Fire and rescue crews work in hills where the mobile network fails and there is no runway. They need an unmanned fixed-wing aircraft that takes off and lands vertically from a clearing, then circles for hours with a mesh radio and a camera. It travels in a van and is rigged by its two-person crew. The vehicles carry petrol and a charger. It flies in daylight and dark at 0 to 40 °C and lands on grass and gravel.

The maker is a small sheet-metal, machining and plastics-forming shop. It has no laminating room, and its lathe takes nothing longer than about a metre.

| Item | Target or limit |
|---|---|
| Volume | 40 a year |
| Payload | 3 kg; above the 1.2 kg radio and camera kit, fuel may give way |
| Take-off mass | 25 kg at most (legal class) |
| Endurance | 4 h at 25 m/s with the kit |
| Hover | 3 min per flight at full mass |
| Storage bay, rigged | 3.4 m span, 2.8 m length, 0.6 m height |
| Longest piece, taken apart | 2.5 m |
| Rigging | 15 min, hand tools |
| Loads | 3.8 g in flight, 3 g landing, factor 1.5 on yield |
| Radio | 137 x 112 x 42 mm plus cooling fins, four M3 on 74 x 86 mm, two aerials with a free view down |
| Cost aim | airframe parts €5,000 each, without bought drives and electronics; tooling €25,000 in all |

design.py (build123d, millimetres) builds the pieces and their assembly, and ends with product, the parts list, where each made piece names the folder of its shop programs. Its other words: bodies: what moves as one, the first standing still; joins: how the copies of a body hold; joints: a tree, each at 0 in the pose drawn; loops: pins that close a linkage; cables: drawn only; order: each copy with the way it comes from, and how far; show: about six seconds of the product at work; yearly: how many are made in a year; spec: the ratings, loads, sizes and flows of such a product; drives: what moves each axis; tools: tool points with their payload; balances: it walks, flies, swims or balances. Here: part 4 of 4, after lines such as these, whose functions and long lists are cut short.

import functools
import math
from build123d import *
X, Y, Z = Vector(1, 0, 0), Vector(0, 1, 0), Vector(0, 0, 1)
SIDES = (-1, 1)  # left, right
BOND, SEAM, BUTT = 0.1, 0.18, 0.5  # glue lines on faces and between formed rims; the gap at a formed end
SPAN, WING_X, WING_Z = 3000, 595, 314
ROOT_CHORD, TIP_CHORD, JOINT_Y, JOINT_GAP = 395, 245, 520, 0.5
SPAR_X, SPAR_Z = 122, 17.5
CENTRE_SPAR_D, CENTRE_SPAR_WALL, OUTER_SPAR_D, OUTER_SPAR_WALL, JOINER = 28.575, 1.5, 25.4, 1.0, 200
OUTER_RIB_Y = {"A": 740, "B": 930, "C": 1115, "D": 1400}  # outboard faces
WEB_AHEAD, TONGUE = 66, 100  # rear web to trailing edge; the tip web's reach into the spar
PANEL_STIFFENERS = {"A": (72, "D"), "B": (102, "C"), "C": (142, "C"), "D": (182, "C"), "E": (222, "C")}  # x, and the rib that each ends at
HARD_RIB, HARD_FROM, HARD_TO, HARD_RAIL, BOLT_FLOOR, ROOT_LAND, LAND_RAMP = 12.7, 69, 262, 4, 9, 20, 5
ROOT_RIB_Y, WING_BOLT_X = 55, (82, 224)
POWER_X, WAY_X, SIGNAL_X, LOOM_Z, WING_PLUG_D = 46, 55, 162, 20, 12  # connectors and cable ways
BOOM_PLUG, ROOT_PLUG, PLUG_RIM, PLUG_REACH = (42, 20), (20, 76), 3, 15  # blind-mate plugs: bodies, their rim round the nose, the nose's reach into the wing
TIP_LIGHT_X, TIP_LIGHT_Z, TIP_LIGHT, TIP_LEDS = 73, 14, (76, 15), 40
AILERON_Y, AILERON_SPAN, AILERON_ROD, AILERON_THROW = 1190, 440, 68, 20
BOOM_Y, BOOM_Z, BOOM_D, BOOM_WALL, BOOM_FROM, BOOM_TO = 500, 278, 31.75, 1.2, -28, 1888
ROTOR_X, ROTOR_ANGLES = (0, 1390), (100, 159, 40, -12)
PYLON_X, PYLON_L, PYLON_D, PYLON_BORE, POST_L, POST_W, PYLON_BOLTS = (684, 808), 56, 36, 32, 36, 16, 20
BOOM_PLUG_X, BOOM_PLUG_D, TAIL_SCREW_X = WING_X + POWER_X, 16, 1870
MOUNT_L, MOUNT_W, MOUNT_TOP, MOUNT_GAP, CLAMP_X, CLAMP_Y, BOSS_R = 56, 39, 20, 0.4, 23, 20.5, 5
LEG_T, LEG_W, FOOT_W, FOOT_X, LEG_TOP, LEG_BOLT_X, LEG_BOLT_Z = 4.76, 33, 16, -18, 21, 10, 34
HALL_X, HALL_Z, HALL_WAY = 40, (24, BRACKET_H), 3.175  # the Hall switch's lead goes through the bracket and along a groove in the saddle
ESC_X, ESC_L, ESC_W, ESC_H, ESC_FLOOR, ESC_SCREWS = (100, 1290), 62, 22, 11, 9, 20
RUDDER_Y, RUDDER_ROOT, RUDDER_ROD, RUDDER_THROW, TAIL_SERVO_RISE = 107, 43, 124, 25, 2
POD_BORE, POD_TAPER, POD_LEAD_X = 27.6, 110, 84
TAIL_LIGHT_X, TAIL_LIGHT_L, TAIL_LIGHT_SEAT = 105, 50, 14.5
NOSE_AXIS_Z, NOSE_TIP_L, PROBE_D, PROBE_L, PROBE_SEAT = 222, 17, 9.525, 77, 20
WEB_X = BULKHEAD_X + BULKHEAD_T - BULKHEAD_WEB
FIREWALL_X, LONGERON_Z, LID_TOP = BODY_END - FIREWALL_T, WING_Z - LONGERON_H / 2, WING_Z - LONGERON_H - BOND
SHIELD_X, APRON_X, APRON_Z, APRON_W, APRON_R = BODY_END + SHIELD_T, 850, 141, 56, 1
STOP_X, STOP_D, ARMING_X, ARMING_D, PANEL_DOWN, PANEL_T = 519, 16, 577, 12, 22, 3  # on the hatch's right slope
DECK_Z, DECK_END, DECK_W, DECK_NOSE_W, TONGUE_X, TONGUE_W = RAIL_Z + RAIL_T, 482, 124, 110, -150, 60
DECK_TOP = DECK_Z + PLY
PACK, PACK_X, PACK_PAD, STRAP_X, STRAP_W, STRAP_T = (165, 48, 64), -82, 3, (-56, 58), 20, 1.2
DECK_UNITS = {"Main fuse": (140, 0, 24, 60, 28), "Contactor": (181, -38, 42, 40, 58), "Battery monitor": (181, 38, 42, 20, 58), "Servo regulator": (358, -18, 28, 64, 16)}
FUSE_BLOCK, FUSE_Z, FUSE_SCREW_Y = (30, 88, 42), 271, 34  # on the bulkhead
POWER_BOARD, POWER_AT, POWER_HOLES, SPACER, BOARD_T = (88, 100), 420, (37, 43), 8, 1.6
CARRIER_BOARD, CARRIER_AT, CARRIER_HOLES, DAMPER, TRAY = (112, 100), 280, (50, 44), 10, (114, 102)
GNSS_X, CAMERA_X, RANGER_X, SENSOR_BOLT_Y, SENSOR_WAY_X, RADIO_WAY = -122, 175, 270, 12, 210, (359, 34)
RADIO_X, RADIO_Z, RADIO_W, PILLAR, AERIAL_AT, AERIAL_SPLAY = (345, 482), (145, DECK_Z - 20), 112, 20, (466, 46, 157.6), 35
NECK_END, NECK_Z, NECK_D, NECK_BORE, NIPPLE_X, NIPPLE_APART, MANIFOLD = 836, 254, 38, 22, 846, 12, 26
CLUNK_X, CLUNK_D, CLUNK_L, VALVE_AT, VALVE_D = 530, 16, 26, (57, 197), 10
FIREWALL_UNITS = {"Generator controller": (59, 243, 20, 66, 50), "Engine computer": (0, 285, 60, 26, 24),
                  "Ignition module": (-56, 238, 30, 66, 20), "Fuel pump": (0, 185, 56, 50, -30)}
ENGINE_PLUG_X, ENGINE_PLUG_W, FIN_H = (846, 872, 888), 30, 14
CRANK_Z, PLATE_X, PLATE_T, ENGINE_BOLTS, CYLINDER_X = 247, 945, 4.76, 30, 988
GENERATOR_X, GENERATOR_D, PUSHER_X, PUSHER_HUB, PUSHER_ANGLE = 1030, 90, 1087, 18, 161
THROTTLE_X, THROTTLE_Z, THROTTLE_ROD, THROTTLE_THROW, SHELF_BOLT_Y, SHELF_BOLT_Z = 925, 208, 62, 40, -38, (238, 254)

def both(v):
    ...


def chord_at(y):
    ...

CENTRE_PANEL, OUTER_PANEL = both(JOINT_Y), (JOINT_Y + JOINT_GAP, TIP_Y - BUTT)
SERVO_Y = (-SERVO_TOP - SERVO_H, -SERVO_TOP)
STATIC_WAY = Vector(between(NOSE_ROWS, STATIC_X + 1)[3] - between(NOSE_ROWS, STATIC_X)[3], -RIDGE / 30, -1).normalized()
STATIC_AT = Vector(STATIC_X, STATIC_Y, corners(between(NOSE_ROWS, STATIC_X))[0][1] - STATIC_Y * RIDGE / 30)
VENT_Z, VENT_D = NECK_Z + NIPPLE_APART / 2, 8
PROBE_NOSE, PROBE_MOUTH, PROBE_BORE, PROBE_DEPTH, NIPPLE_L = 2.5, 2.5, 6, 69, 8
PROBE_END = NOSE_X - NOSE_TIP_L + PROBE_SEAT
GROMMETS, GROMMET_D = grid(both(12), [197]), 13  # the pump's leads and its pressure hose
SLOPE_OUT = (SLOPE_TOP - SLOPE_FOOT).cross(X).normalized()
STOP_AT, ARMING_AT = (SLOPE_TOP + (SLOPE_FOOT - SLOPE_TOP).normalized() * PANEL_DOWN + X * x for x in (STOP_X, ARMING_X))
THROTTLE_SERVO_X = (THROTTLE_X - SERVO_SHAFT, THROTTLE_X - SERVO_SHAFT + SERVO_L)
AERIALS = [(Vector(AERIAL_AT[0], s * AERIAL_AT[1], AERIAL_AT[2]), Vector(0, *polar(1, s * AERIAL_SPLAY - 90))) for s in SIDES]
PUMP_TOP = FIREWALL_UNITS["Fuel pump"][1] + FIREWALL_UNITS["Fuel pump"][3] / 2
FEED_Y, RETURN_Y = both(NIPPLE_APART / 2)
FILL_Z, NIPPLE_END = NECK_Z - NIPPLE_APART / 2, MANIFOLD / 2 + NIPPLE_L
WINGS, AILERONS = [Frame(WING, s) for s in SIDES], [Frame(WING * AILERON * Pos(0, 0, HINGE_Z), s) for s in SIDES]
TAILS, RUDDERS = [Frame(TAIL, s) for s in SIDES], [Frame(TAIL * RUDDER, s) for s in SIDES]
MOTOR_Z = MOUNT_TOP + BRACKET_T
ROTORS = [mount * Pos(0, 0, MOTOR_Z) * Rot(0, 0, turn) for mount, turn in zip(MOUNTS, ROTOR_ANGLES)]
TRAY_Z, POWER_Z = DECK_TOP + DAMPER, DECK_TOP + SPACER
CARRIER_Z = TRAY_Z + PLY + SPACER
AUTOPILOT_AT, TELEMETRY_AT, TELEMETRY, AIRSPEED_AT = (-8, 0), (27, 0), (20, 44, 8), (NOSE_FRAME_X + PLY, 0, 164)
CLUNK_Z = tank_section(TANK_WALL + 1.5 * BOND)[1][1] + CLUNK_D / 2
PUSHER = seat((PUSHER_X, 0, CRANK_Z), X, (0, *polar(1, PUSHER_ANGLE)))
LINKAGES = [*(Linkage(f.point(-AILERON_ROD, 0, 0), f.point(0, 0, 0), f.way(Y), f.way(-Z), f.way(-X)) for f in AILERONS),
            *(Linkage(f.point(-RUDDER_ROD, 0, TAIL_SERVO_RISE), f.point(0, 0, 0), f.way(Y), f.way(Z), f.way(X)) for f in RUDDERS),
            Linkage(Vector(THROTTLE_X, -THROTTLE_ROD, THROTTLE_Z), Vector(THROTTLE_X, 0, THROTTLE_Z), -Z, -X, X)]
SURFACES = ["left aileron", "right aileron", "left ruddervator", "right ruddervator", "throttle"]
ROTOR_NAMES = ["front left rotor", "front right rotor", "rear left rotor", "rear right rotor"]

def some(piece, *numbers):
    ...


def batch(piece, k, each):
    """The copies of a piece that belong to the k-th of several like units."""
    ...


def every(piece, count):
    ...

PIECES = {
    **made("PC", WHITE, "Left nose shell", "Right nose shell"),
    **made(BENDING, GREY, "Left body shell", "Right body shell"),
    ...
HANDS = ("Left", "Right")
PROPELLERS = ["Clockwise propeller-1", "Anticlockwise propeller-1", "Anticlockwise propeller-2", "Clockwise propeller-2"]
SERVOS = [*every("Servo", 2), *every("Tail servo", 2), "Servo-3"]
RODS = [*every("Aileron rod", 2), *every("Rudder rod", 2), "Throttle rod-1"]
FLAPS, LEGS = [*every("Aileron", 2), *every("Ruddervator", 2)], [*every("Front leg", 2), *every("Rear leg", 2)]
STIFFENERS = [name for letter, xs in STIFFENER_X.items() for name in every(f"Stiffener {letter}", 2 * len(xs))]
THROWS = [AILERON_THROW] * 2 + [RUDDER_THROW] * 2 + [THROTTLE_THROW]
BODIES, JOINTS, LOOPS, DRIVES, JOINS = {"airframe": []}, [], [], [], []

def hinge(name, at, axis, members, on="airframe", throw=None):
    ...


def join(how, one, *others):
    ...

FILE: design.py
for k, name in enumerate(ROTOR_NAMES):
    hinge(name, ROTORS[k].position, Z, [f"Motor bell-{k + 1}", f"Index arm-{k + 1}", *batch("Index magnet", k, 2), PROPELLERS[k], f"Propeller cap-{k + 1}", *batch("Propeller screw", k, 4)])
    join("glue", f"Index arm-{k + 1}", *batch("Index magnet", k, 2))
    DRIVES.append({"joint": name, "by": [f"Motor stator-{k + 1}", f"Motor bell-{k + 1}"], "rated": 2.4, "peak": 4, "speed": 6000 * 6})
hinge("pusher", PUSHER.position, X, ["Crankshaft-1", "Generator rotor-1", "Pusher-1", "Pusher washer-1", "Pusher nut-1"])
DRIVES.append({"joint": "pusher", "by": ["Engine-1", "Crankshaft-1"], "rated": 2.5, "peak": 3.2, "speed": 8000 * 6})
for k, (name, link) in enumerate(zip(SURFACES, LINKAGES)):
    (near, far), (first, second) = batch("Link ball", k, 2), batch("Ball screw", k, 2)
    moved = [FLAPS[k], f"Horn-{k + 1}", *batch("Hinge pin", k, 2)] if k < 4 else ["Throttle-1"]
    hinge(name, link.hinge, link.axis, [*moved, far, second], throw=THROWS[k])
    hinge(f"{name} servo", link.shaft, link.axis, [f"Servo arm-{k + 1}", near, first])
    hinge(f"{name} rod", link.eyes[0], link.axis, [RODS[k], *batch("Rod nut", k, 2), *batch("Link socket", k, 2)], on=f"{name} servo")
    LOOPS.append({"between": [f"{name} rod", name], "at": list(link.eyes[1]), "axis": list(link.axis)})
    DRIVES.append({"joint": name, "by": [SERVOS[k], f"Servo arm-{k + 1}"], "rated": 1.0, "peak": 2.1, "speed": 400})
    if k < 4:
        join("glue", FLAPS[k], *moved[1:])

CENTRE_RIBS = [*every("Middle rib", 2), *every("Root rib", 2), *every("Centre rib", 4), *every("Boom rib", 2), *every("End rib", 2)]
for piece in ("Centre spar-1", "Centre bottom skin-1", "Centre top skin-1"):
    join("glue", piece, *CENTRE_RIBS)
for skin in ("Centre bottom skin-1", "Centre top skin-1"):
    join("glue", skin, *STIFFENERS, "Centre nose strip-1")
join("glue", "Root socket-1", *every("Root rib", 2))
join("glue", "Centre web-1", "Centre bottom skin-1", "Centre top skin-1", *every("Centre rib", 4))
join("glue", "Centre top skin-1", "Centre bottom skin-1", "Wing fairing-1")
for k, hand in enumerate(HANDS):
    n = k + 1
    ribs = [f"Panel rib-{n}", *(f"Wing rib {letter}-{n}" for letter in "ABCD")]
    for skin in (f"{hand} bottom skin-1", f"{hand} top skin-1"):
        join("glue", skin, *ribs, f"Tip rib-{n}", f"Tip web-{n}", f"Aileron web-{n}", *batch("Aileron hinge", k, 2), f"Panel nose strip-{n}", *(f"Panel stiffener {letter}-{n}" for letter in PANEL_STIFFENERS))
    join("glue", f"{hand} bottom skin-1", f"{hand} top skin-1", f"Servo doubler-{n}")
    join("glue", f"Outer spar-{n}", *ribs[:4], f"Tip web-{n}", f"Joiner plug-{n}")
    join("glue", f"Tip rib-{n}", f"Tip cap-{n}", f"{hand} tip light-1")
    join("glue", f"Boom rib-{n}", f"Drag pin-{n}", f"Boom socket-{n}")
    join("glue", f"End rib-{n}", f"Wing socket-{n}")
    join("glue", f"Panel rib-{n}", f"Wing plug-{n}")
    join("glue", f"Boom-{n}", *batch("Pylon", k, 2), f"Plug fairing-{n}", f"Boom liner-{n}", f"Pylon spacer-{n}")
    join("press", f"Cone ring-{n}", f"Boom cone-{n}", f"Boom-{n}")
    fin = [*(f"Tail rib {letter}-{n}" for letter in "ABC"), f"Servo rib-{n}"]
    for skin in (f"{hand} inner skin-1", f"{hand} outer skin-1"):
        join("glue", skin, *fin, f"Tail web-{n}", f"Rudder hinge-{n}")
    join("glue", f"Tail spar-{n}", f"{hand} pod-1", *fin[:2], fin[3])
    join("glue", f"{hand} pod-1", f"Tail sleeve-{n}", f"Tail light-{n}", fin[0])
    join("glue", f"Tail cap-{n}", fin[2])
    join("glue", f"{hand} body shell-1", "Bulkhead-1", "Keel bar-1", "Lid-1", f"Front cradle-{n}", f"Rear cradle-{n}")
    join("glue", f"{hand} nose shell-1", "Nose frame-1", "Nose tip-1")
    join("tie", f"Battery strap-{n}", "Deck-1", *every("Battery", 2))  # closed by hook and loop
for n in range(1, 5):
    join("glue", f"Controller bed-{n}", f"Motor controller-{n}")
    join("glue", f"Sensor bracket-{n}", f"Hall switch-{n}")
    join("clamp", f"Leg clamp-{n}", LEGS[n - 1])
    join("press", f"Pylon-{n}", f"Pylon dowel-{n}")
    join("press", f"Motor saddle-{n}", f"Lead bush-{n}")
    join("clamp", f"Boom-{2 - n % 2}", f"Motor saddle-{n}", f"Leg clamp-{n}")
join("glue", "Left nose shell-1", "Right nose shell-1", "Static port-1")
join("glue", "Left body shell-1", "Right body shell-1")
join("glue", "Probe-1", "Nose tip-1", "Hose nipple-1")
join("glue", "Nose frame-1", "Airspeed sensor-1")
join("glue", "Plug fairing-1", "Whip aerial-1")  # its SMA socket is bonded
join("glue", "Bulkhead-1", "Edge trim-1", "Tank pad-1", "Keel bar-1")
join("glue", "Lid-1", "Bulkhead-1", *every("Longeron", 2), "Root plug-1", "Engine socket-1")
join("glue", "Firewall-1", *every("Tank stop", 2))
join("glue", "Deck-1", "Battery pad-1", *every("Battery chock", 2))
join("press", "Tank-1", "Tank stopper-1")
join("rests", "Clunk-1", "Tank-1")
join("press", "Firewall-1", *every("Grommet", len(GROMMETS)))
join("press", "Right body shell-1", "Vent grommet-1")
join("press", "Arming socket-1", "Arming plug-1")  # held by its sprung contacts
join("press", "Engine socket-1", "Engine plug-1")  # and this by its seal and latch
join("solder", "Carrier board-1", "Autopilot-1", "Telemetry modem-1")


# ---------------------------------------------------------------- order of assembly

def put(what, way=None, travel=30):
    return {"put": [what] if isinstance(what, str) else list(what), **({"from": list(way), "travel": travel} if way else {})}


def group(name, steps, way, travel):
    """Built aside, then brought to its place."""
    return [{"group": name, "steps": steps}, put("@" + name, way, travel)]


def servo(k):
    return [SERVOS[k], f"Servo arm-{k + 1}"]


def pushrod(k):
    link, ends = LINKAGES[k], list(zip(batch("Link socket", k, 2), batch("Link ball", k, 2)))
    steps = [put(piece, link.way * way, 12) for nut, end, way in zip(batch("Rod nut", k, 2), ends, SIDES) for piece in (nut, end)]
    return [*group(f"{SURFACES[k]} pushrod", [put(RODS[k]), *steps], link.axis, 12), put(batch("Ball screw", k, 2), link.axis, 12)]


def hung_flap(k, hinges):
    link, pins = LINKAGES[k], batch("Hinge pin", k, 2)
    return [put(FLAPS[k]), put(f"Horn-{k + 1}", link.arm, 15), put(pins[0], -link.axis), put(pins[1], link.axis), *(put(name, link.axis * way, 10) for name, way in zip(hinges, SIDES))]


def centre_wing():
    steps = [put("Centre spar-1")]
    for k, s in enumerate(SIDES):
        n = k + 1
        steps += [*(put(rib, Y * s, JOINT_Y) for rib in (f"Middle rib-{n}", f"Root rib-{n}", f"Centre rib-{n}", f"Centre rib-{n + 2}")), put(f"Boom rib-{n}", Y * s, 40),
                  put(f"Boom socket-{n}", -X), put(f"End rib-{n}", Y * s), put(f"Drag pin-{n}", Y * s, 45), put(f"Wing socket-{n}", Y * s)]
    return [*steps, put("Root socket-1", -X, 80), put(STIFFENERS, Z, 50), put("Centre web-1", X), put("Centre nose strip-1", -X),
            put("Centre bottom skin-1", -Z), put("Centre top skin-1", Z, 60), put("Wing fairing-1", -X, 60)]


def outer_panel(k):
    n, hand, out, link = k + 1, HANDS[k], Y * SIDES[k], LINKAGES[k]
    cover = [put(f"{hand} servo cover-1"), put(servo(k), Z), put(batch("Servo screw", k, 2), link.axis, 10)]
    return [put(f"Outer spar-{n}"), put(f"Joiner plug-{n}", -out, JOINER), put(f"Panel rib-{n}", -out, 220), *(put(f"Wing rib {letter}-{n}", out, 400) for letter in "ABC"), put(f"Wing plug-{n}", -out),
            put(f"Tip web-{n}", out, TONGUE + 10), put(f"Panel nose strip-{n}", -X), put(f"{hand} bottom skin-1", -Z), put([f"Wing rib D-{n}", f"Tip rib-{n}"], Z, 40),
            put([f"Panel stiffener {letter}-{n}" for letter in PANEL_STIFFENERS], Z, 50), put([f"Aileron web-{n}", f"Servo doubler-{n}"], Z, 40),
            *group(f"{hand} aileron", hung_flap(k, batch("Aileron hinge", k, 2)), AILERONS[k].way(X), 80), put(f"{hand} top skin-1", Z, 60),
            put(f"Tip cap-{n}", out), put(f"{hand} tip light-1", out), *group(f"{hand} wing servo", cover, -Z, 30), put(batch("Cover screw", k, 4), -Z, 10), *pushrod(k)]


def tail(k):
    n, hand, span, inner, link = k + 1, HANDS[k], TAILS[k].way(Y), TAILS[k].way(Z), LINKAGES[k + 2]
    return [put(f"{hand} pod-1"), put(f"Tail sleeve-{n}", -X, 50), put(f"Tail light-{n}", -Z), put(f"Tail spar-{n}", span, 40),
            put(f"Tail rib A-{n}", span, 220), put(f"Servo rib-{n}", span, 220),
            put(f"Tail rib B-{n}", span), put(f"{hand} inner skin-1", inner, 50), put(f"Tail rib C-{n}", -inner), put(f"Tail web-{n}", -inner),
            *group(f"{hand} ruddervator", hung_flap(k + 2, [f"Rudder hinge-{n}"]), X - inner * 0.15, 70), put(f"{hand} outer skin-1", -inner), put(f"Tail cap-{n}", link.axis),
            put(servo(k + 2), inner), put(batch("Tail servo screw", k, 2), inner, 20), *pushrod(k + 2)]


def lift_unit(k):
    n = k + 1
    motor = [put(f"Motor saddle-{n}"), put(f"Lead bush-{n}", -Z), put(f"Sensor bracket-{n}", Z), put(f"Hall switch-{n}", Z), put([f"Motor stator-{n}", f"Motor bell-{n}"], Z, 50), put(batch("Motor screw", k, 4), -Z)]
    return [put(f"Key sleeve-{n}", -Y, 40), put(f"Key screw-{n}", Y, 10), *group(f"motor {n}", motor, Z, 30), put(f"Leg clamp-{n}", -Z), put(batch("Clamp screw", k, 4), -Z),
            put(f"Leg pin-{n}", Y, 15), put(LEGS[k], -Z), *group(f"knob {n}", [put(f"Release knob-{n}"), put(f"Knob screw-{n}", -Y)], -Y, 20)]


def boom(k):
    n = k + 1
    steps = [put(f"Boom-{n}"), put(f"Boom liner-{n}", -X, 760), put(f"Pylon-{2 * n}", -X, 900), put(f"Pylon spacer-{n}", -X, 840), put(f"Pylon-{2 * n - 1}", -X, 780),
             put(batch("Pylon dowel", k, 2), Z), put(f"Plug fairing-{n}", -X, 720)]
    for m, way, travel in ((n, -X, 180), (n + 2, X, 650)):
        steps += group(f"controller {m}", [put(f"Controller bed-{m}"), put(f"Motor controller-{m}", Z)], way, travel)
        steps.append(put(batch("Bed screw", m - 1, 2), -Z, 10))
    steps += [put(f"Boom plug-{n}", Z, 50), *(put(screw, Y * s, 10) for screw, s in zip(batch("Plug screw", k, 2), SIDES))]
    steps += group(f"cone {n}", [put(f"Boom cone-{n}"), put(f"Cone ring-{n}", X, 12)], -X, 30)
    return [*steps, *([put("Whip aerial-1", -Z)] if k == 0 else []), *lift_unit(k), *lift_unit(k + 2),
            *group(f"{HANDS[k]} tail", tail(k), X, 50), put(f"Tail lock screw-{n}", Z, 10)]


FIREWALL_STEPS = [put("Firewall-1"), put("Heat shield-1", X), put(every("Grommet", len(GROMMETS)), X), put(every("Isolator", 4), X), put(every("Isolator washer", 4), -X), put(every("Isolator nut", 4), -X),
                  put("Fuelling valve-1", X), put("Valve nut-1", -X), put([f"{name}-1" for name in FIREWALL_UNITS][:3], X), put(every("Unit screw", 6), -X, 15),
                  put("Fuel pump-1", -X), put(some("Unit screw", 7, 8), X, 15), put(every("Tank stop", 2), -X)]
TANK_STEPS = [put("Tank-1"), {"put": ["Clunk-1"], "path": [[0, 0, NECK_Z - CLUNK_Z], [NECK_END - CLUNK_X + 5, 0, 0]]}, put("Tank stopper-1", X)]
HATCH_STEPS = [put("Hatch-1"), put(["Stop button-1", "Arming socket-1"], SLOPE_OUT), put(["Button nut-1", "Socket nut-1"], -SLOPE_OUT, 25)]
SHELF_STEPS = [put("Servo shelf-1"), put(SERVOS[4], -Z, 40), put(every("Servo bolt", 2), -Z, 15), put(every("Servo nut", 2), Z, 10)]
ENGINE_STEPS = [put("Engine plate-1"), put(["Engine-1", "Crankshaft-1", "Throttle-1", "Air filter-1", "Plug cap-1", "Generator stator-1", "Generator rotor-1"], X, 80), put(every("Engine screw", 4), -X),
                *group("throttle servo", SHELF_STEPS, -X, 30), put(every("Shelf screw", 2), -X, 10), put("Servo arm-5", -Z, 15), *pushrod(4), put("Muffler-1", -Z, 60)]
DECK_STEPS = [put("Deck-1"), put(["Camera-1", "Range finder-1"], -Z), put(every("Sensor screw", 4), Z), put("Battery pad-1", Z), put(every("Battery chock", 2), Z), put(every("Damper", 4), Z), put(every("Damper screw", 4), -Z, 10),
              put("Satellite receiver-1", Z), put(some("Sensor screw", 5, 6), -Z), put([f"{name}-1" for name in DECK_UNITS], Z), put(every("Deck screw", 8), -Z, 10)]
NOSE_STEPS = [put("Left nose shell-1"), put("Static port-1", STATIC_WAY), put("Nose frame-1", Y, 80), put("Airspeed sensor-1", X), put("Nose tip-1", Y), put("Right nose shell-1", Y, 80),
              *group("probe", [put("Probe-1"), put("Hose nipple-1", X, 10)], -X, 40)]

ORDER = [
    put("Bulkhead-1"), put("Edge trim-1", -X), put(every("Longeron", 2), X), put(every("Longeron screw", 2), -X),
    put(["Left rail-1", "Right rail-1"], -X), put(every("Rail bolt", 6), X, 15), put(every("Rail nut", 6), -X, 10),
    put("Fuse block-1", -X), put(every("Fuse screw", 2), X), put("Tank pad-1", X), put("Lid-1", X, 380), put(["Root plug-1", "Engine socket-1"], Z), put("Keel bar-1", X),
    *(step for k, hand in enumerate(HANDS) for step in group(f"{hand} body side", [put(f"{hand} body shell-1"), put([f"Front cradle-{k + 1}", f"Rear cradle-{k + 1}"], Y * -SIDES[k], 80)], Y * SIDES[k], 90)),
    *group("tank", TANK_STEPS, X, 380), *group("firewall", FIREWALL_STEPS, X, 60), put(every("Firewall washer", 3), X), put(every("Firewall screw", 3), X), put("Engine plug-1", X, 15), put("Vent grommet-1", Y, 10),
    put(every("Engine pillar", 4), X), *group("engine", ENGINE_STEPS, X, 120), put(batch("Engine screw", 1, 4), X, 15),
    *group("deck", DECK_STEPS, -X, 500), put(every("Deck bolt", 8), Z, 15), put(every("Deck nut", 8), -Z, 10),
    *group("radio", [put("Radio-1"), put(every("Radio pillar", 4), Z), *(put(f"Aerial-{k + 1}", way) for k, (_, way) in enumerate(AERIALS))], -Z, 30),
    put(every("Power spacer", 4), Z), put("Power board-1", Z, 130), put(batch("Board screw", 0, 4), Z, 10),
    put("Avionics tray-1", Z, 60), put(every("Carrier spacer", 4), Z),
    *group("autopilot", [put("Carrier board-1"), put(["Autopilot-1", "Telemetry modem-1"], Z)], Z, 60), put(batch("Board screw", 1, 4), Z, 10),
    put("Battery-1", Z, 100), put("Battery-2", Z, 100), {"put": every("Battery strap", 2), "in_place": "tied"},
    *group("centre wing", centre_wing(), Z, 60), put(every("Wing bolt", 4), Z, 70),
    *(step for k, hand in enumerate(HANDS) for step in (*group(f"{hand} boom", boom(k), -Z, 30), put(batch("Pylon bolt", k, 4), Z, 70),
                                                         *group(f"{hand} panel", outer_panel(k), Y * SIDES[k], JOINER + 20), put(f"Panel lock screw-{k + 1}", Z))),
    *group("nose", NOSE_STEPS, -X, 660), put(some("Nose screw", 1, 2), -Y, 10), put(some("Nose screw", 3, 4), Y, 10),
    *group("hatch", HATCH_STEPS, Z, 50), put(every("Hatch screw", 2), Z, 40),
    put("Pusher-1", X, 50), put("Pusher washer-1", X), put("Pusher nut-1", X),
    put(every("Index arm", 4), Z), put(every("Index magnet", 8), Z, 10), put(PROPELLERS, Z), put(every("Propeller cap", 4), Z), put(every("Propeller screw", 16), Z),
    put("Arming plug-1", SLOPE_OUT, 15),
]


# ---------------------------------------------------------------- cables

# where the sockets and terminals lie on the boards
POWER_SOCKETS = {"supply": (36, 0), "hatch": (36, 24), "coil": (36, -24), "avionics": (-39, 0)}
CARRIER_SOCKETS = {"supply": (49, 14), "servo supply": (49, -14), "wing": (12, 42), "engine": (-26, 42), "radio": (28, -42),
                   "airspeed": (-49, -32), "satellite": (-49, -20), "camera": (-49, -7), "monitor": (-49, 6), "range finder": (-49, 28)}


def cable(d, finish, *corners):
    """A cable of the airframe along straight runs, with bends of 3.3 diameters."""
    points = [Vector(p) for p in corners]
    ways = [(b - a).normalized() for a, b in zip(points, points[1:])]
    through = [(points[0], ways[0])]
    for point, before, after in zip(points[1:], ways, ways[1:]):
        reach = max(3.3 * d * math.tan(math.radians(before.get_angle(after)) / 2), d)
        through += [(point - before * reach, before), (point + after * reach, after)]
    return {"d": d, "finish": finish, "through": [["airframe", list(p), list(way)] for p, way in [*through, (points[-1], ways[-1])]]}


def lead(apart, *corners):
    """A servo's or sensor's three cores, side by side."""
    return [cable(1.3, colour, *(Vector(p) + Vector(apart) * 1.3 * k for p in corners)) for k, colour in ((-1, JET), (0, RED), (1, "white rubber"))]


def pair(apart, *corners):
    """A plus and a minus lead of 16 AWG."""
    return [cable(2.6, colour, *(Vector(p) + Vector(apart) * 1.3 * k for p in corners)) for k, colour in ((-1, JET), (1, RED))]


def from_power(name, z):
    x, y = POWER_SOCKETS[name]
    return (POWER_AT + x, y, POWER_Z + BOARD_T), (POWER_AT + x, y, z)


def from_carrier(name, z):
    x, y = CARRIER_SOCKETS[name]
    return (CARRIER_AT + x, y, CARRIER_Z + BOARD_T), (CARRIER_AT + x, y, z)


def on_unit(name, x, y, z=None):
    """A point on a deck unit: x is -1 on its front, 1 on its back; without z it lies on top."""
    middle, _, long, _, high = DECK_UNITS[name]
    return middle + x * long / 2, y, z or DECK_TOP + high


def to_sensor(name, y, z):
    """From a front socket of the carrier down through the deck."""
    return *from_carrier(name, 244), (SENSOR_WAY_X, y, 244), (SENSOR_WAY_X, y, z)


RED, JET, LOOM, YELLOW, HOSE, BRAID = "red rubber", "black rubber", "dark grey rubber", "#c8b020 rubber", "#d8d0a0 rubber", "steel"
PACK_END, WING_LOOM_Z, SOCKET_Y, AFT_X = PACK_X + PACK[0], WING_Z + LOOM_Z, BOOM_Y - BOOM_PLUG[1] / 2 - 2, WING_X + SIGNAL_X
BUS_Y, FUSE_FRONT, FUSE_TOP, ROOT_SOCKET_Y = DECK_UNITS["Battery monitor"][1], WEB_X - FUSE_BLOCK[0], FUSE_Z + FUSE_BLOCK[2] / 2, ROOT_RIB_Y + HARD_RIB / 2
ROOT_PLUG_X, IGNITION_Y = WING_X + WAY_X - ROOT_PLUG[0] / 2, FIREWALL_UNITS["Ignition module"][0]


def through_wing(d, finish, s, x, z):
    """From the root socket to a boom's socket."""
    return cable(d, finish, *((WING_X + WAY_X + x, s * y, WING_LOOM_Z + z) for y in (ROOT_SOCKET_Y, SOCKET_Y)))


def to_root_plug(y):
    return (545, y, LONGERON_Z), (ROOT_PLUG_X, y, LONGERON_Z)


def side_cables(k):
    s, wing, fin = SIDES[k], WINGS[k], TAILS[k]
    tube_at = lambda x, y, z: (x, s * (BOOM_Y + y), BOOM_Z + z)
    ways = [wing.point(SIGNAL_X, OUTER_RIB_Y[letter], 0.052 * chord_at(OUTER_RIB_Y[letter])) for letter in "AC"]
    plug = [wing.point(SIGNAL_X, OUTER_PANEL[0] + 12, LOOM_Z), wing.point(SIGNAL_X, OUTER_PANEL[0] + 50, LOOM_Z)]
    for colour, x, y in ((RED, 0.5, -27 + 14 * k), (JET, -6.5, -20 + 14 * k)):
        yield cable(6.5, colour, (476, y, FUSE_TOP), (476, y, WING_Z), (512, y, WING_Z), *to_root_plug(y))
        yield through_wing(6.5, colour, s, x, 2)
    yield through_wing(3.5, LOOM, s, -5, -6)
    yield cable(3.5, LOOM, *(wing.point(x, 36, z) for x, z in ((HARD_FROM - BOND, 22), (80, 22), (105, 37), (130, 37), (146, LOOM_Z), (SIGNAL_X, LOOM_Z))), (AFT_X, s * (JOINT_Y - 10), WING_LOOM_Z))
    yield from lead(Z, *(p + X * 1.5 for p in plug), *(p + X * 2 for p in ways), AILERONS[k].point(-80, SERVO_Y[0] - 8, 4), AILERONS[k].point(-80, SERVO_Y[0], 4))
    yield cable(2, JET, *(p - X * 1.5 for p in plug), *(p - X * 2 for p in ways), wing.point(SPAR_X + 16, 1150, 22), wing.point(SPAR_X + 16, 1420, 14), wing.point(95, 1460, TIP_LIGHT_Z), wing.point(95, SPAN / 2 - 10.5, TIP_LIGHT_Z))
    for motor, esc, way in zip(ROTOR_X, ESC_X, (-1, 1)):
        yield cable(7, JET, tube_at(BOOM_PLUG_X + way * BOOM_PLUG_D / 2, 0, -2), tube_at(esc - way * ESC_L / 2, 0, -2))
        yield cable(7, JET, tube_at(esc + way * ESC_L / 2, 0, -4), tube_at(motor - 1.5 * way, 0, -4), tube_at(motor - 1.5 * way, 0, MOTOR_Z))
        yield cable(1.2, JET, *(tube_at(motor + way * x, 0, z) for x, z in ((HALL_X + 3.5, MOUNT_TOP + HALL_Z[0]), (HALL_X + 2.5, MOUNT_TOP + 11), (HALL_X - 0.3, MOUNT_TOP - 2.5), (32, MOUNT_TOP - 0.8), (3.6, MOUNT_TOP - 0.8))),
                    tube_at(motor + way * 3.6, 0, 7), tube_at(motor, 7, 4.5), tube_at(motor - way * 20, 7, 2), tube_at(esc + way * ESC_L / 2, 7, -4))
    yield from lead(fin.way(Z), tube_at(BOOM_PLUG_X + 5, 6, 7), tube_at(BOOM_TO - 200, 6, 7), tube_at(BOOM_TO - 100, 3, 3), tube_at(BOOM_TO + 20, 3, 3), fin.point(55, 0, 0), fin.point(POD_LEAD_X, 0, 0), fin.point(POD_LEAD_X, 50, 0), RUDDERS[k].point(-119, SERVO_Y[0], 0))
    yield cable(1.6, JET, tube_at(BOOM_PLUG_X + 5, -6, 7), tube_at(BOOM_TO - 200, -6, 7), tube_at(BOOM_TO - 100, -3, 3), tube_at(BOOM_TO + 20, -3, 3), tube_at(BOOM_TO + 60, 0, -6), tube_at(BOOM_TO + TAIL_LIGHT_X, 0, -6), tube_at(BOOM_TO + TAIL_LIGHT_X, 0, -TAIL_LIGHT_SEAT))


# Rails
#   44.4 V, 85 A in hover and 226 A at the motors' peak: two packs in series through the 200 A main fuse; 6 AWG through contactor and monitor to the fuse block;
#     from there a 100 A fuse and an 8 AWG pair through root plug and boom plug to each boom, and a 12 AWG pair to each motor controller
#   48 V, 8 A: generator, generator controller, engine plug, 15 A fuse of the block; the same way round it starts the engine
#   7.4 V, 20 A, from the servo regulator on the block's 7.5 A fuse: five servos of 3 A and four lights, through a fuse each on the carrier
#   44.4 V, 2 A, from the fuse on the contactor's live stud through the arming plug: the power board, with a fuse for each of its converters and for the coil
#   12 V, 2 A: radio and camera
#   12 V, 2.5 A, through the stop button and the carrier's cut-off transistor: engine computer, ignition, pump and injector
#   5 V, 2 A, from the power board and, as a reserve, from the carrier's converter on the servo rail: autopilot, modem and, through a fuse, the sensors
# Drivers and inputs
#   lift motors and their Hall switches: the controller in the boom, on the CAN pair of the boom loom
#   servos of ailerons and ruddervators, and the lights: the carrier's wing socket, through the root plug
#   a boom plug's ways: the CAN pair, the tail servo's signal, feed and return, the tail light's feed and switched return, and a spare
#   whip aerial: the modem's own coaxial socket, through a coaxial contact of the root plug and the left boom plug
#   throttle servo, injector, pump, header level and ignition: the engine computer, on the carrier's engine socket; it counts the fuel used
#   crank sensor: the generator controller, which holds the pusher level until after lift-off and again before landing;
#     a lead of its own takes the pulse on to the engine computer, which times spark and injection by it
#   cell voltages, pack temperatures and current: the battery monitor, which tells the autopilot the charge left and stops the charging on a hot or uneven pack
#   stop: one contact of the button drops the contactor, and with it lift motors, starter and servos; the other cuts ignition and pump. The arming plug cuts these and the avionics
CABLES = [
    *(cable(8.5, RED, (PACK_END, y, 224), on_unit("Main fuse", -1, y, 224)) for y in both(12)),
    *(run for name, colour, y in (("Contactor", RED, -BUS_Y), ("Battery monitor", JET, BUS_Y))
      for run in (cable(8.5, colour, (PACK_END, y, 255), on_unit(name, -1, y, 255)), cable(8.5, colour, on_unit(name, 1, y, 255), (216, y, 255), (256, y, 278), (FUSE_FRONT, y, 278)),
                  cable(2.6, colour, on_unit(name, 0.5, y), (191.5, y, 290), (240, y / 19, 290), *((u, y / 19, z) for u, _, z in from_power("supply", 290)[::-1])))),
    *(cable(3, LOOM, (PACK_END, y, 262), (x, y, 262), (x, BUS_Y - 10, 262)) for x, y in ((176, -6), (168, 14))),
    cable(3, LOOM, *from_carrier("monitor", 244), (192, 6, 244), (192, BUS_Y - 10, 244)),
    cable(3, JET, *from_power("coil", 263), on_unit("Contactor", 1, -24, 263)),
    cable(5, LOOM, *from_power("hatch", 325), STOP_AT - SLOPE_OUT * 19 - X * (STOP_D - 1) / 2),
    cable(4, LOOM, STOP_AT - SLOPE_OUT * 17 + X * (STOP_D - 1) / 2, ARMING_AT - SLOPE_OUT * 13 - X * ARMING_D / 2),
    *pair(Y, (FUSE_FRONT, -10, 256), (366, -10, 256), (366, -10, on_unit("Servo regulator", 0, 0)[2])),
    *pair(Y, on_unit("Servo regulator", 0, -14), (358, -14, 250), *from_carrier("servo supply", 250)[::-1]),
    cable(4, LOOM, *from_power("avionics", 248), *from_carrier("supply", 248)[::-1]),
    cable(7, LOOM, *from_carrier("wing", 258), (385, 42, 258), (410, 12, 262), (440, 6, WING_Z), (512, 6, WING_Z), *to_root_plug(6)),
    cable(2, JET, *((CARRIER_AT + TELEMETRY_AT[0], -18, z) for z in (CARRIER_Z + BOARD_T + TELEMETRY[2], 272)), (400, -14, 272), (440, -1, 322), (512, -1, 322), *to_root_plug(-1)),
    through_wing(2, JET, -1, 0, -6),
    *pair(Y, (486, -35, FUSE_TOP), (486, -35, 311), (560, -35, 311), (610, -43, LONGERON_Z), (700, -43, LONGERON_Z), (780, -7, LONGERON_Z), (ENGINE_PLUG_X[0], -7, LONGERON_Z)),
    cable(4, LOOM, *from_carrier("engine", 248), (275, 56, 248), (400, 56, 248), (420, 50, 300), (450, 16, WING_Z), (512, 16, WING_Z), (545, 16, LONGERON_Z), (610, 43, LONGERON_Z),
          (700, 43, LONGERON_Z), (780, 7, LONGERON_Z), (ENGINE_PLUG_X[0], 7, LONGERON_Z)),
    cable(3, LOOM, *to_sensor("satellite", -25, 196), (110, -25, 196), (60, 0, 196), (GNSS_X, 0, 196), (GNSS_X, 0, DECK_TOP)),
    cable(3, LOOM, *to_sensor("camera", -7, DECK_Z)),
    *lead(X, *to_sensor("range finder", 28, 185), (226, 28, 185), (234, 10, 185), (RANGER_X - 27, 10, 185)),
    cable(3, LOOM, *from_carrier("radio", 268), (330, 0, 268), (RADIO_WAY[0], 26, 268), (*RADIO_WAY, 225), (*RADIO_WAY, RADIO_Z[1])),
    # its loop lets the nose slide forward until the socket can be reached
    cable(3, LOOM, *to_sensor("airspeed", -33, 194), (240, -46, 194), (325, -46, 194), (325, -46, 174), (100, -46, 174), (0, -6, 178), (AIRSPEED_AT[0] + 12, -6, 178)),
    cable(4, HOSE, (PROBE_END + NIPPLE_L, 0, NOSE_AXIS_Z), (-205, 0, NOSE_AXIS_Z), (-150, 7, 190), (-110, 7, 180), (AIRSPEED_AT[0], 7, 180)),
    cable(4, HOSE, STATIC_AT - STATIC_WAY * 9.8, STATIC_AT - STATIC_WAY * 28, (-100, -7, 180), (AIRSPEED_AT[0], -7, 180)),
    cable(2, JET, (BOOM_PLUG_X, -BOOM_Y, BOOM_Z - 6), (BOOM_PLUG_X, -BOOM_Y, BOOM_Z - PYLON_D / 2 + 1.5)),
    # the clunk follows the fuel on a soft line, and the header tank sends any air back to the tank
    cable(5, HOSE, (NECK_END - 10 - NIPPLE_L, FEED_Y, NECK_Z), (790, FEED_Y, NECK_Z), (660, 0, CLUNK_Z), (CLUNK_X + CLUNK_L + NIPPLE_L, 0, CLUNK_Z)),
    *(cable(5, HOSE, (NIPPLE_X, y, NECK_Z - NIPPLE_END), (NIPPLE_X, y, PUMP_TOP + NIPPLE_L)) for y in (FEED_Y, RETURN_Y)),
    cable(5, HOSE, (SHIELD_X - 11 - NIPPLE_L, *VALVE_AT), (831, *VALVE_AT), (NIPPLE_X, VALVE_AT[0], FILL_Z), (NIPPLE_X, NIPPLE_END, FILL_Z)),
    # the vent leaves on the right and ends well outboard of the muffler
    cable(4, HOSE, (NECK_END - 10, 4, VENT_Z), (800, 4, VENT_Z), (780, 4, 288)),
    cable(5, HOSE, (NIPPLE_X, NIPPLE_END, VENT_Z), (NIPPLE_X, 90, VENT_Z), (NIPPLE_X, 90, 175)),
    cable(5, HOSE, (FIREWALL_X, *GROMMETS[1]), (890, *GROMMETS[1]), (905, 28, 215), (THROTTLE_X + 10, 30, 235), (THROTTLE_X + 10, 30, 268), (THROTTLE_X + 10, 6.5, 268)),
    cable(3, LOOM, (FIREWALL_X, *GROMMETS[0]), (883, *GROMMETS[0]), (881, -12, 272)),
    cable(5, JET, (884, ENGINE_PLUG_W / 2, LONGERON_Z), (884, 59, LONGERON_Z), (884, 59, 276)),
    cable(3, LOOM, (ENGINE_PLUG_X[2], -6, LONGERON_Z), (905, -6, LONGERON_Z), (905, -6, 287), (SHIELD_X + 24, -6, 287)),
    # from the engine computer to the ignition on the left, and to the generator controller's crank pulse on the right
    *(cable(3, LOOM, (880, s * 24, 272), (880, s * 24, 260), (880, y - s * wide / 2, 260))
      for s, name in zip(SIDES, ("Ignition module", "Generator controller")) for y, _, wide, *_ in [FIREWALL_UNITS[name]]),
    cable(3, LOOM, (SHIELD_X + 24, 12, 290), (THROTTLE_X + 10, 0, 290), (THROTTLE_X + 10, 0, CRANK_Z + 28)),
    *lead(Z, (SHIELD_X + 24, -24, 278), (905, -24, 278), (905, -THROTTLE_ROD, 238), (THROTTLE_SERVO_X[0], -THROTTLE_ROD, 238)),
    cable(5, BRAID, (884, IGNITION_Y, 205), (886, IGNITION_Y, 185), (938, -54, 165), (938, -52, 112), (895, -35, 84), (915, 5, 86), (CYLINDER_X - 30, 0, 94)),
    cable(5, JET, (912, 59, 276), (912, 59, 302), (914, -30, 302), (935, -58, 302), (1005, -38, 240), (GENERATOR_X, -36, 238)),
    cable(3.5, YELLOW, (SHIELD_X + 50, 59, 262), (935, 59, 262), (938, 57, 306), (975, -42, 306), (1022, -58, 285), (GENERATOR_X + 4, -60, CRANK_Z), (GENERATOR_X + 4, -43, CRANK_Z)),
    *side_cables(0), *side_cables(1),
]


def rotors(turns):
    """Diagonal rotors turn the same way; whole turns end with the blades parked along the booms."""
    return {name: 360 * turns * way - start for name, way, start in zip(ROTOR_NAMES, (-1, 1, 1, -1), ROTOR_ANGLES)}


def controls(roll, pitch, yaw):
    """Left and right hinges point opposite ways, so like angles move the surfaces against each other."""
    return dict(zip(SURFACES, (roll * AILERON_THROW, roll * AILERON_THROW, (yaw - pitch) * RUDDER_THROW, (yaw + pitch) * RUDDER_THROW)))


PUSHER_LEVEL = 180 - PUSHER_ANGLE

product = {
    "name": "Hybrid VTOL fixed-wing aircraft",
    "yearly": 40,
    "pieces": PIECES,
    "bodies": BODIES,
    "joins": JOINS,
    "joints": JOINTS,
    "loops": LOOPS,
    "drives": DRIVES,
    "tools": [{"on": "Deck-1", "at": [300, 0, DECK_Z], "payload_kg": 3}],  # radio and camera are 1.2 kg of it; the rest is traded against fuel
    "balances": True,
    "cables": CABLES,
    "order": ORDER,
    "show": [{"move": {**rotors(4), "pusher": PUSHER_LEVEL, "throttle": -THROTTLE_THROW}, "seconds": 1.5, "steady": True},
             {"move": {**rotors(6), "pusher": PUSHER_LEVEL + 3 * 360, "throttle": THROTTLE_THROW}, "seconds": 1, "steady": True},
             {"move": {"pusher": PUSHER_LEVEL + 6 * 360, **controls(1, 0, -1)}, "seconds": 1, "steady": True},
             {"move": {"pusher": PUSHER_LEVEL + 9 * 360, **controls(-1, 1, 0)}, "seconds": 1, "steady": True},
             {"move": {**rotors(10), **controls(0, 0, 0), "throttle": -THROTTLE_THROW}, "seconds": 1.5, "steady": True}],
    "spec": {"size": [2500, SPAN, 540], "grams": 18200, "volts": 44.4, "watts": 3700,
             # payload and packs at 3.8 g, a landing at 3 g, and a rotor's peak thrust
             "loads": [{"on": "Deck-1", "newtons": 200, "way": list(-Z), "at": [300, 0, DECK_TOP]}, {"on": "Deck-1", "newtons": 90, "way": list(-Z), "at": [PACK_X + PACK[0] / 2, 0, DECK_TOP]},
                       {"on": "Front leg-1", "newtons": 180, "way": list(Z), "at": [FOOT_X, -BOOM_Y, 0]}, {"on": "Motor saddle-1", "newtons": 110, "way": list(Z)}],
             "flows": [{"of": "petrol", "bar": 0.1, "in": [CLUNK_X, 0, NECK_Z], "out": [NIPPLE_X, FEED_Y, NECK_Z - NIPPLE_END + 1], "bore": 2.5},
                       {"of": "air", "bar": 0.01, "in": [PROBE_END - PROBE_SEAT - PROBE_L + 1, 0, NOSE_AXIS_Z], "out": [PROBE_END + NIPPLE_L - 1, 0, NOSE_AXIS_Z], "bore": 1.5}]},
}
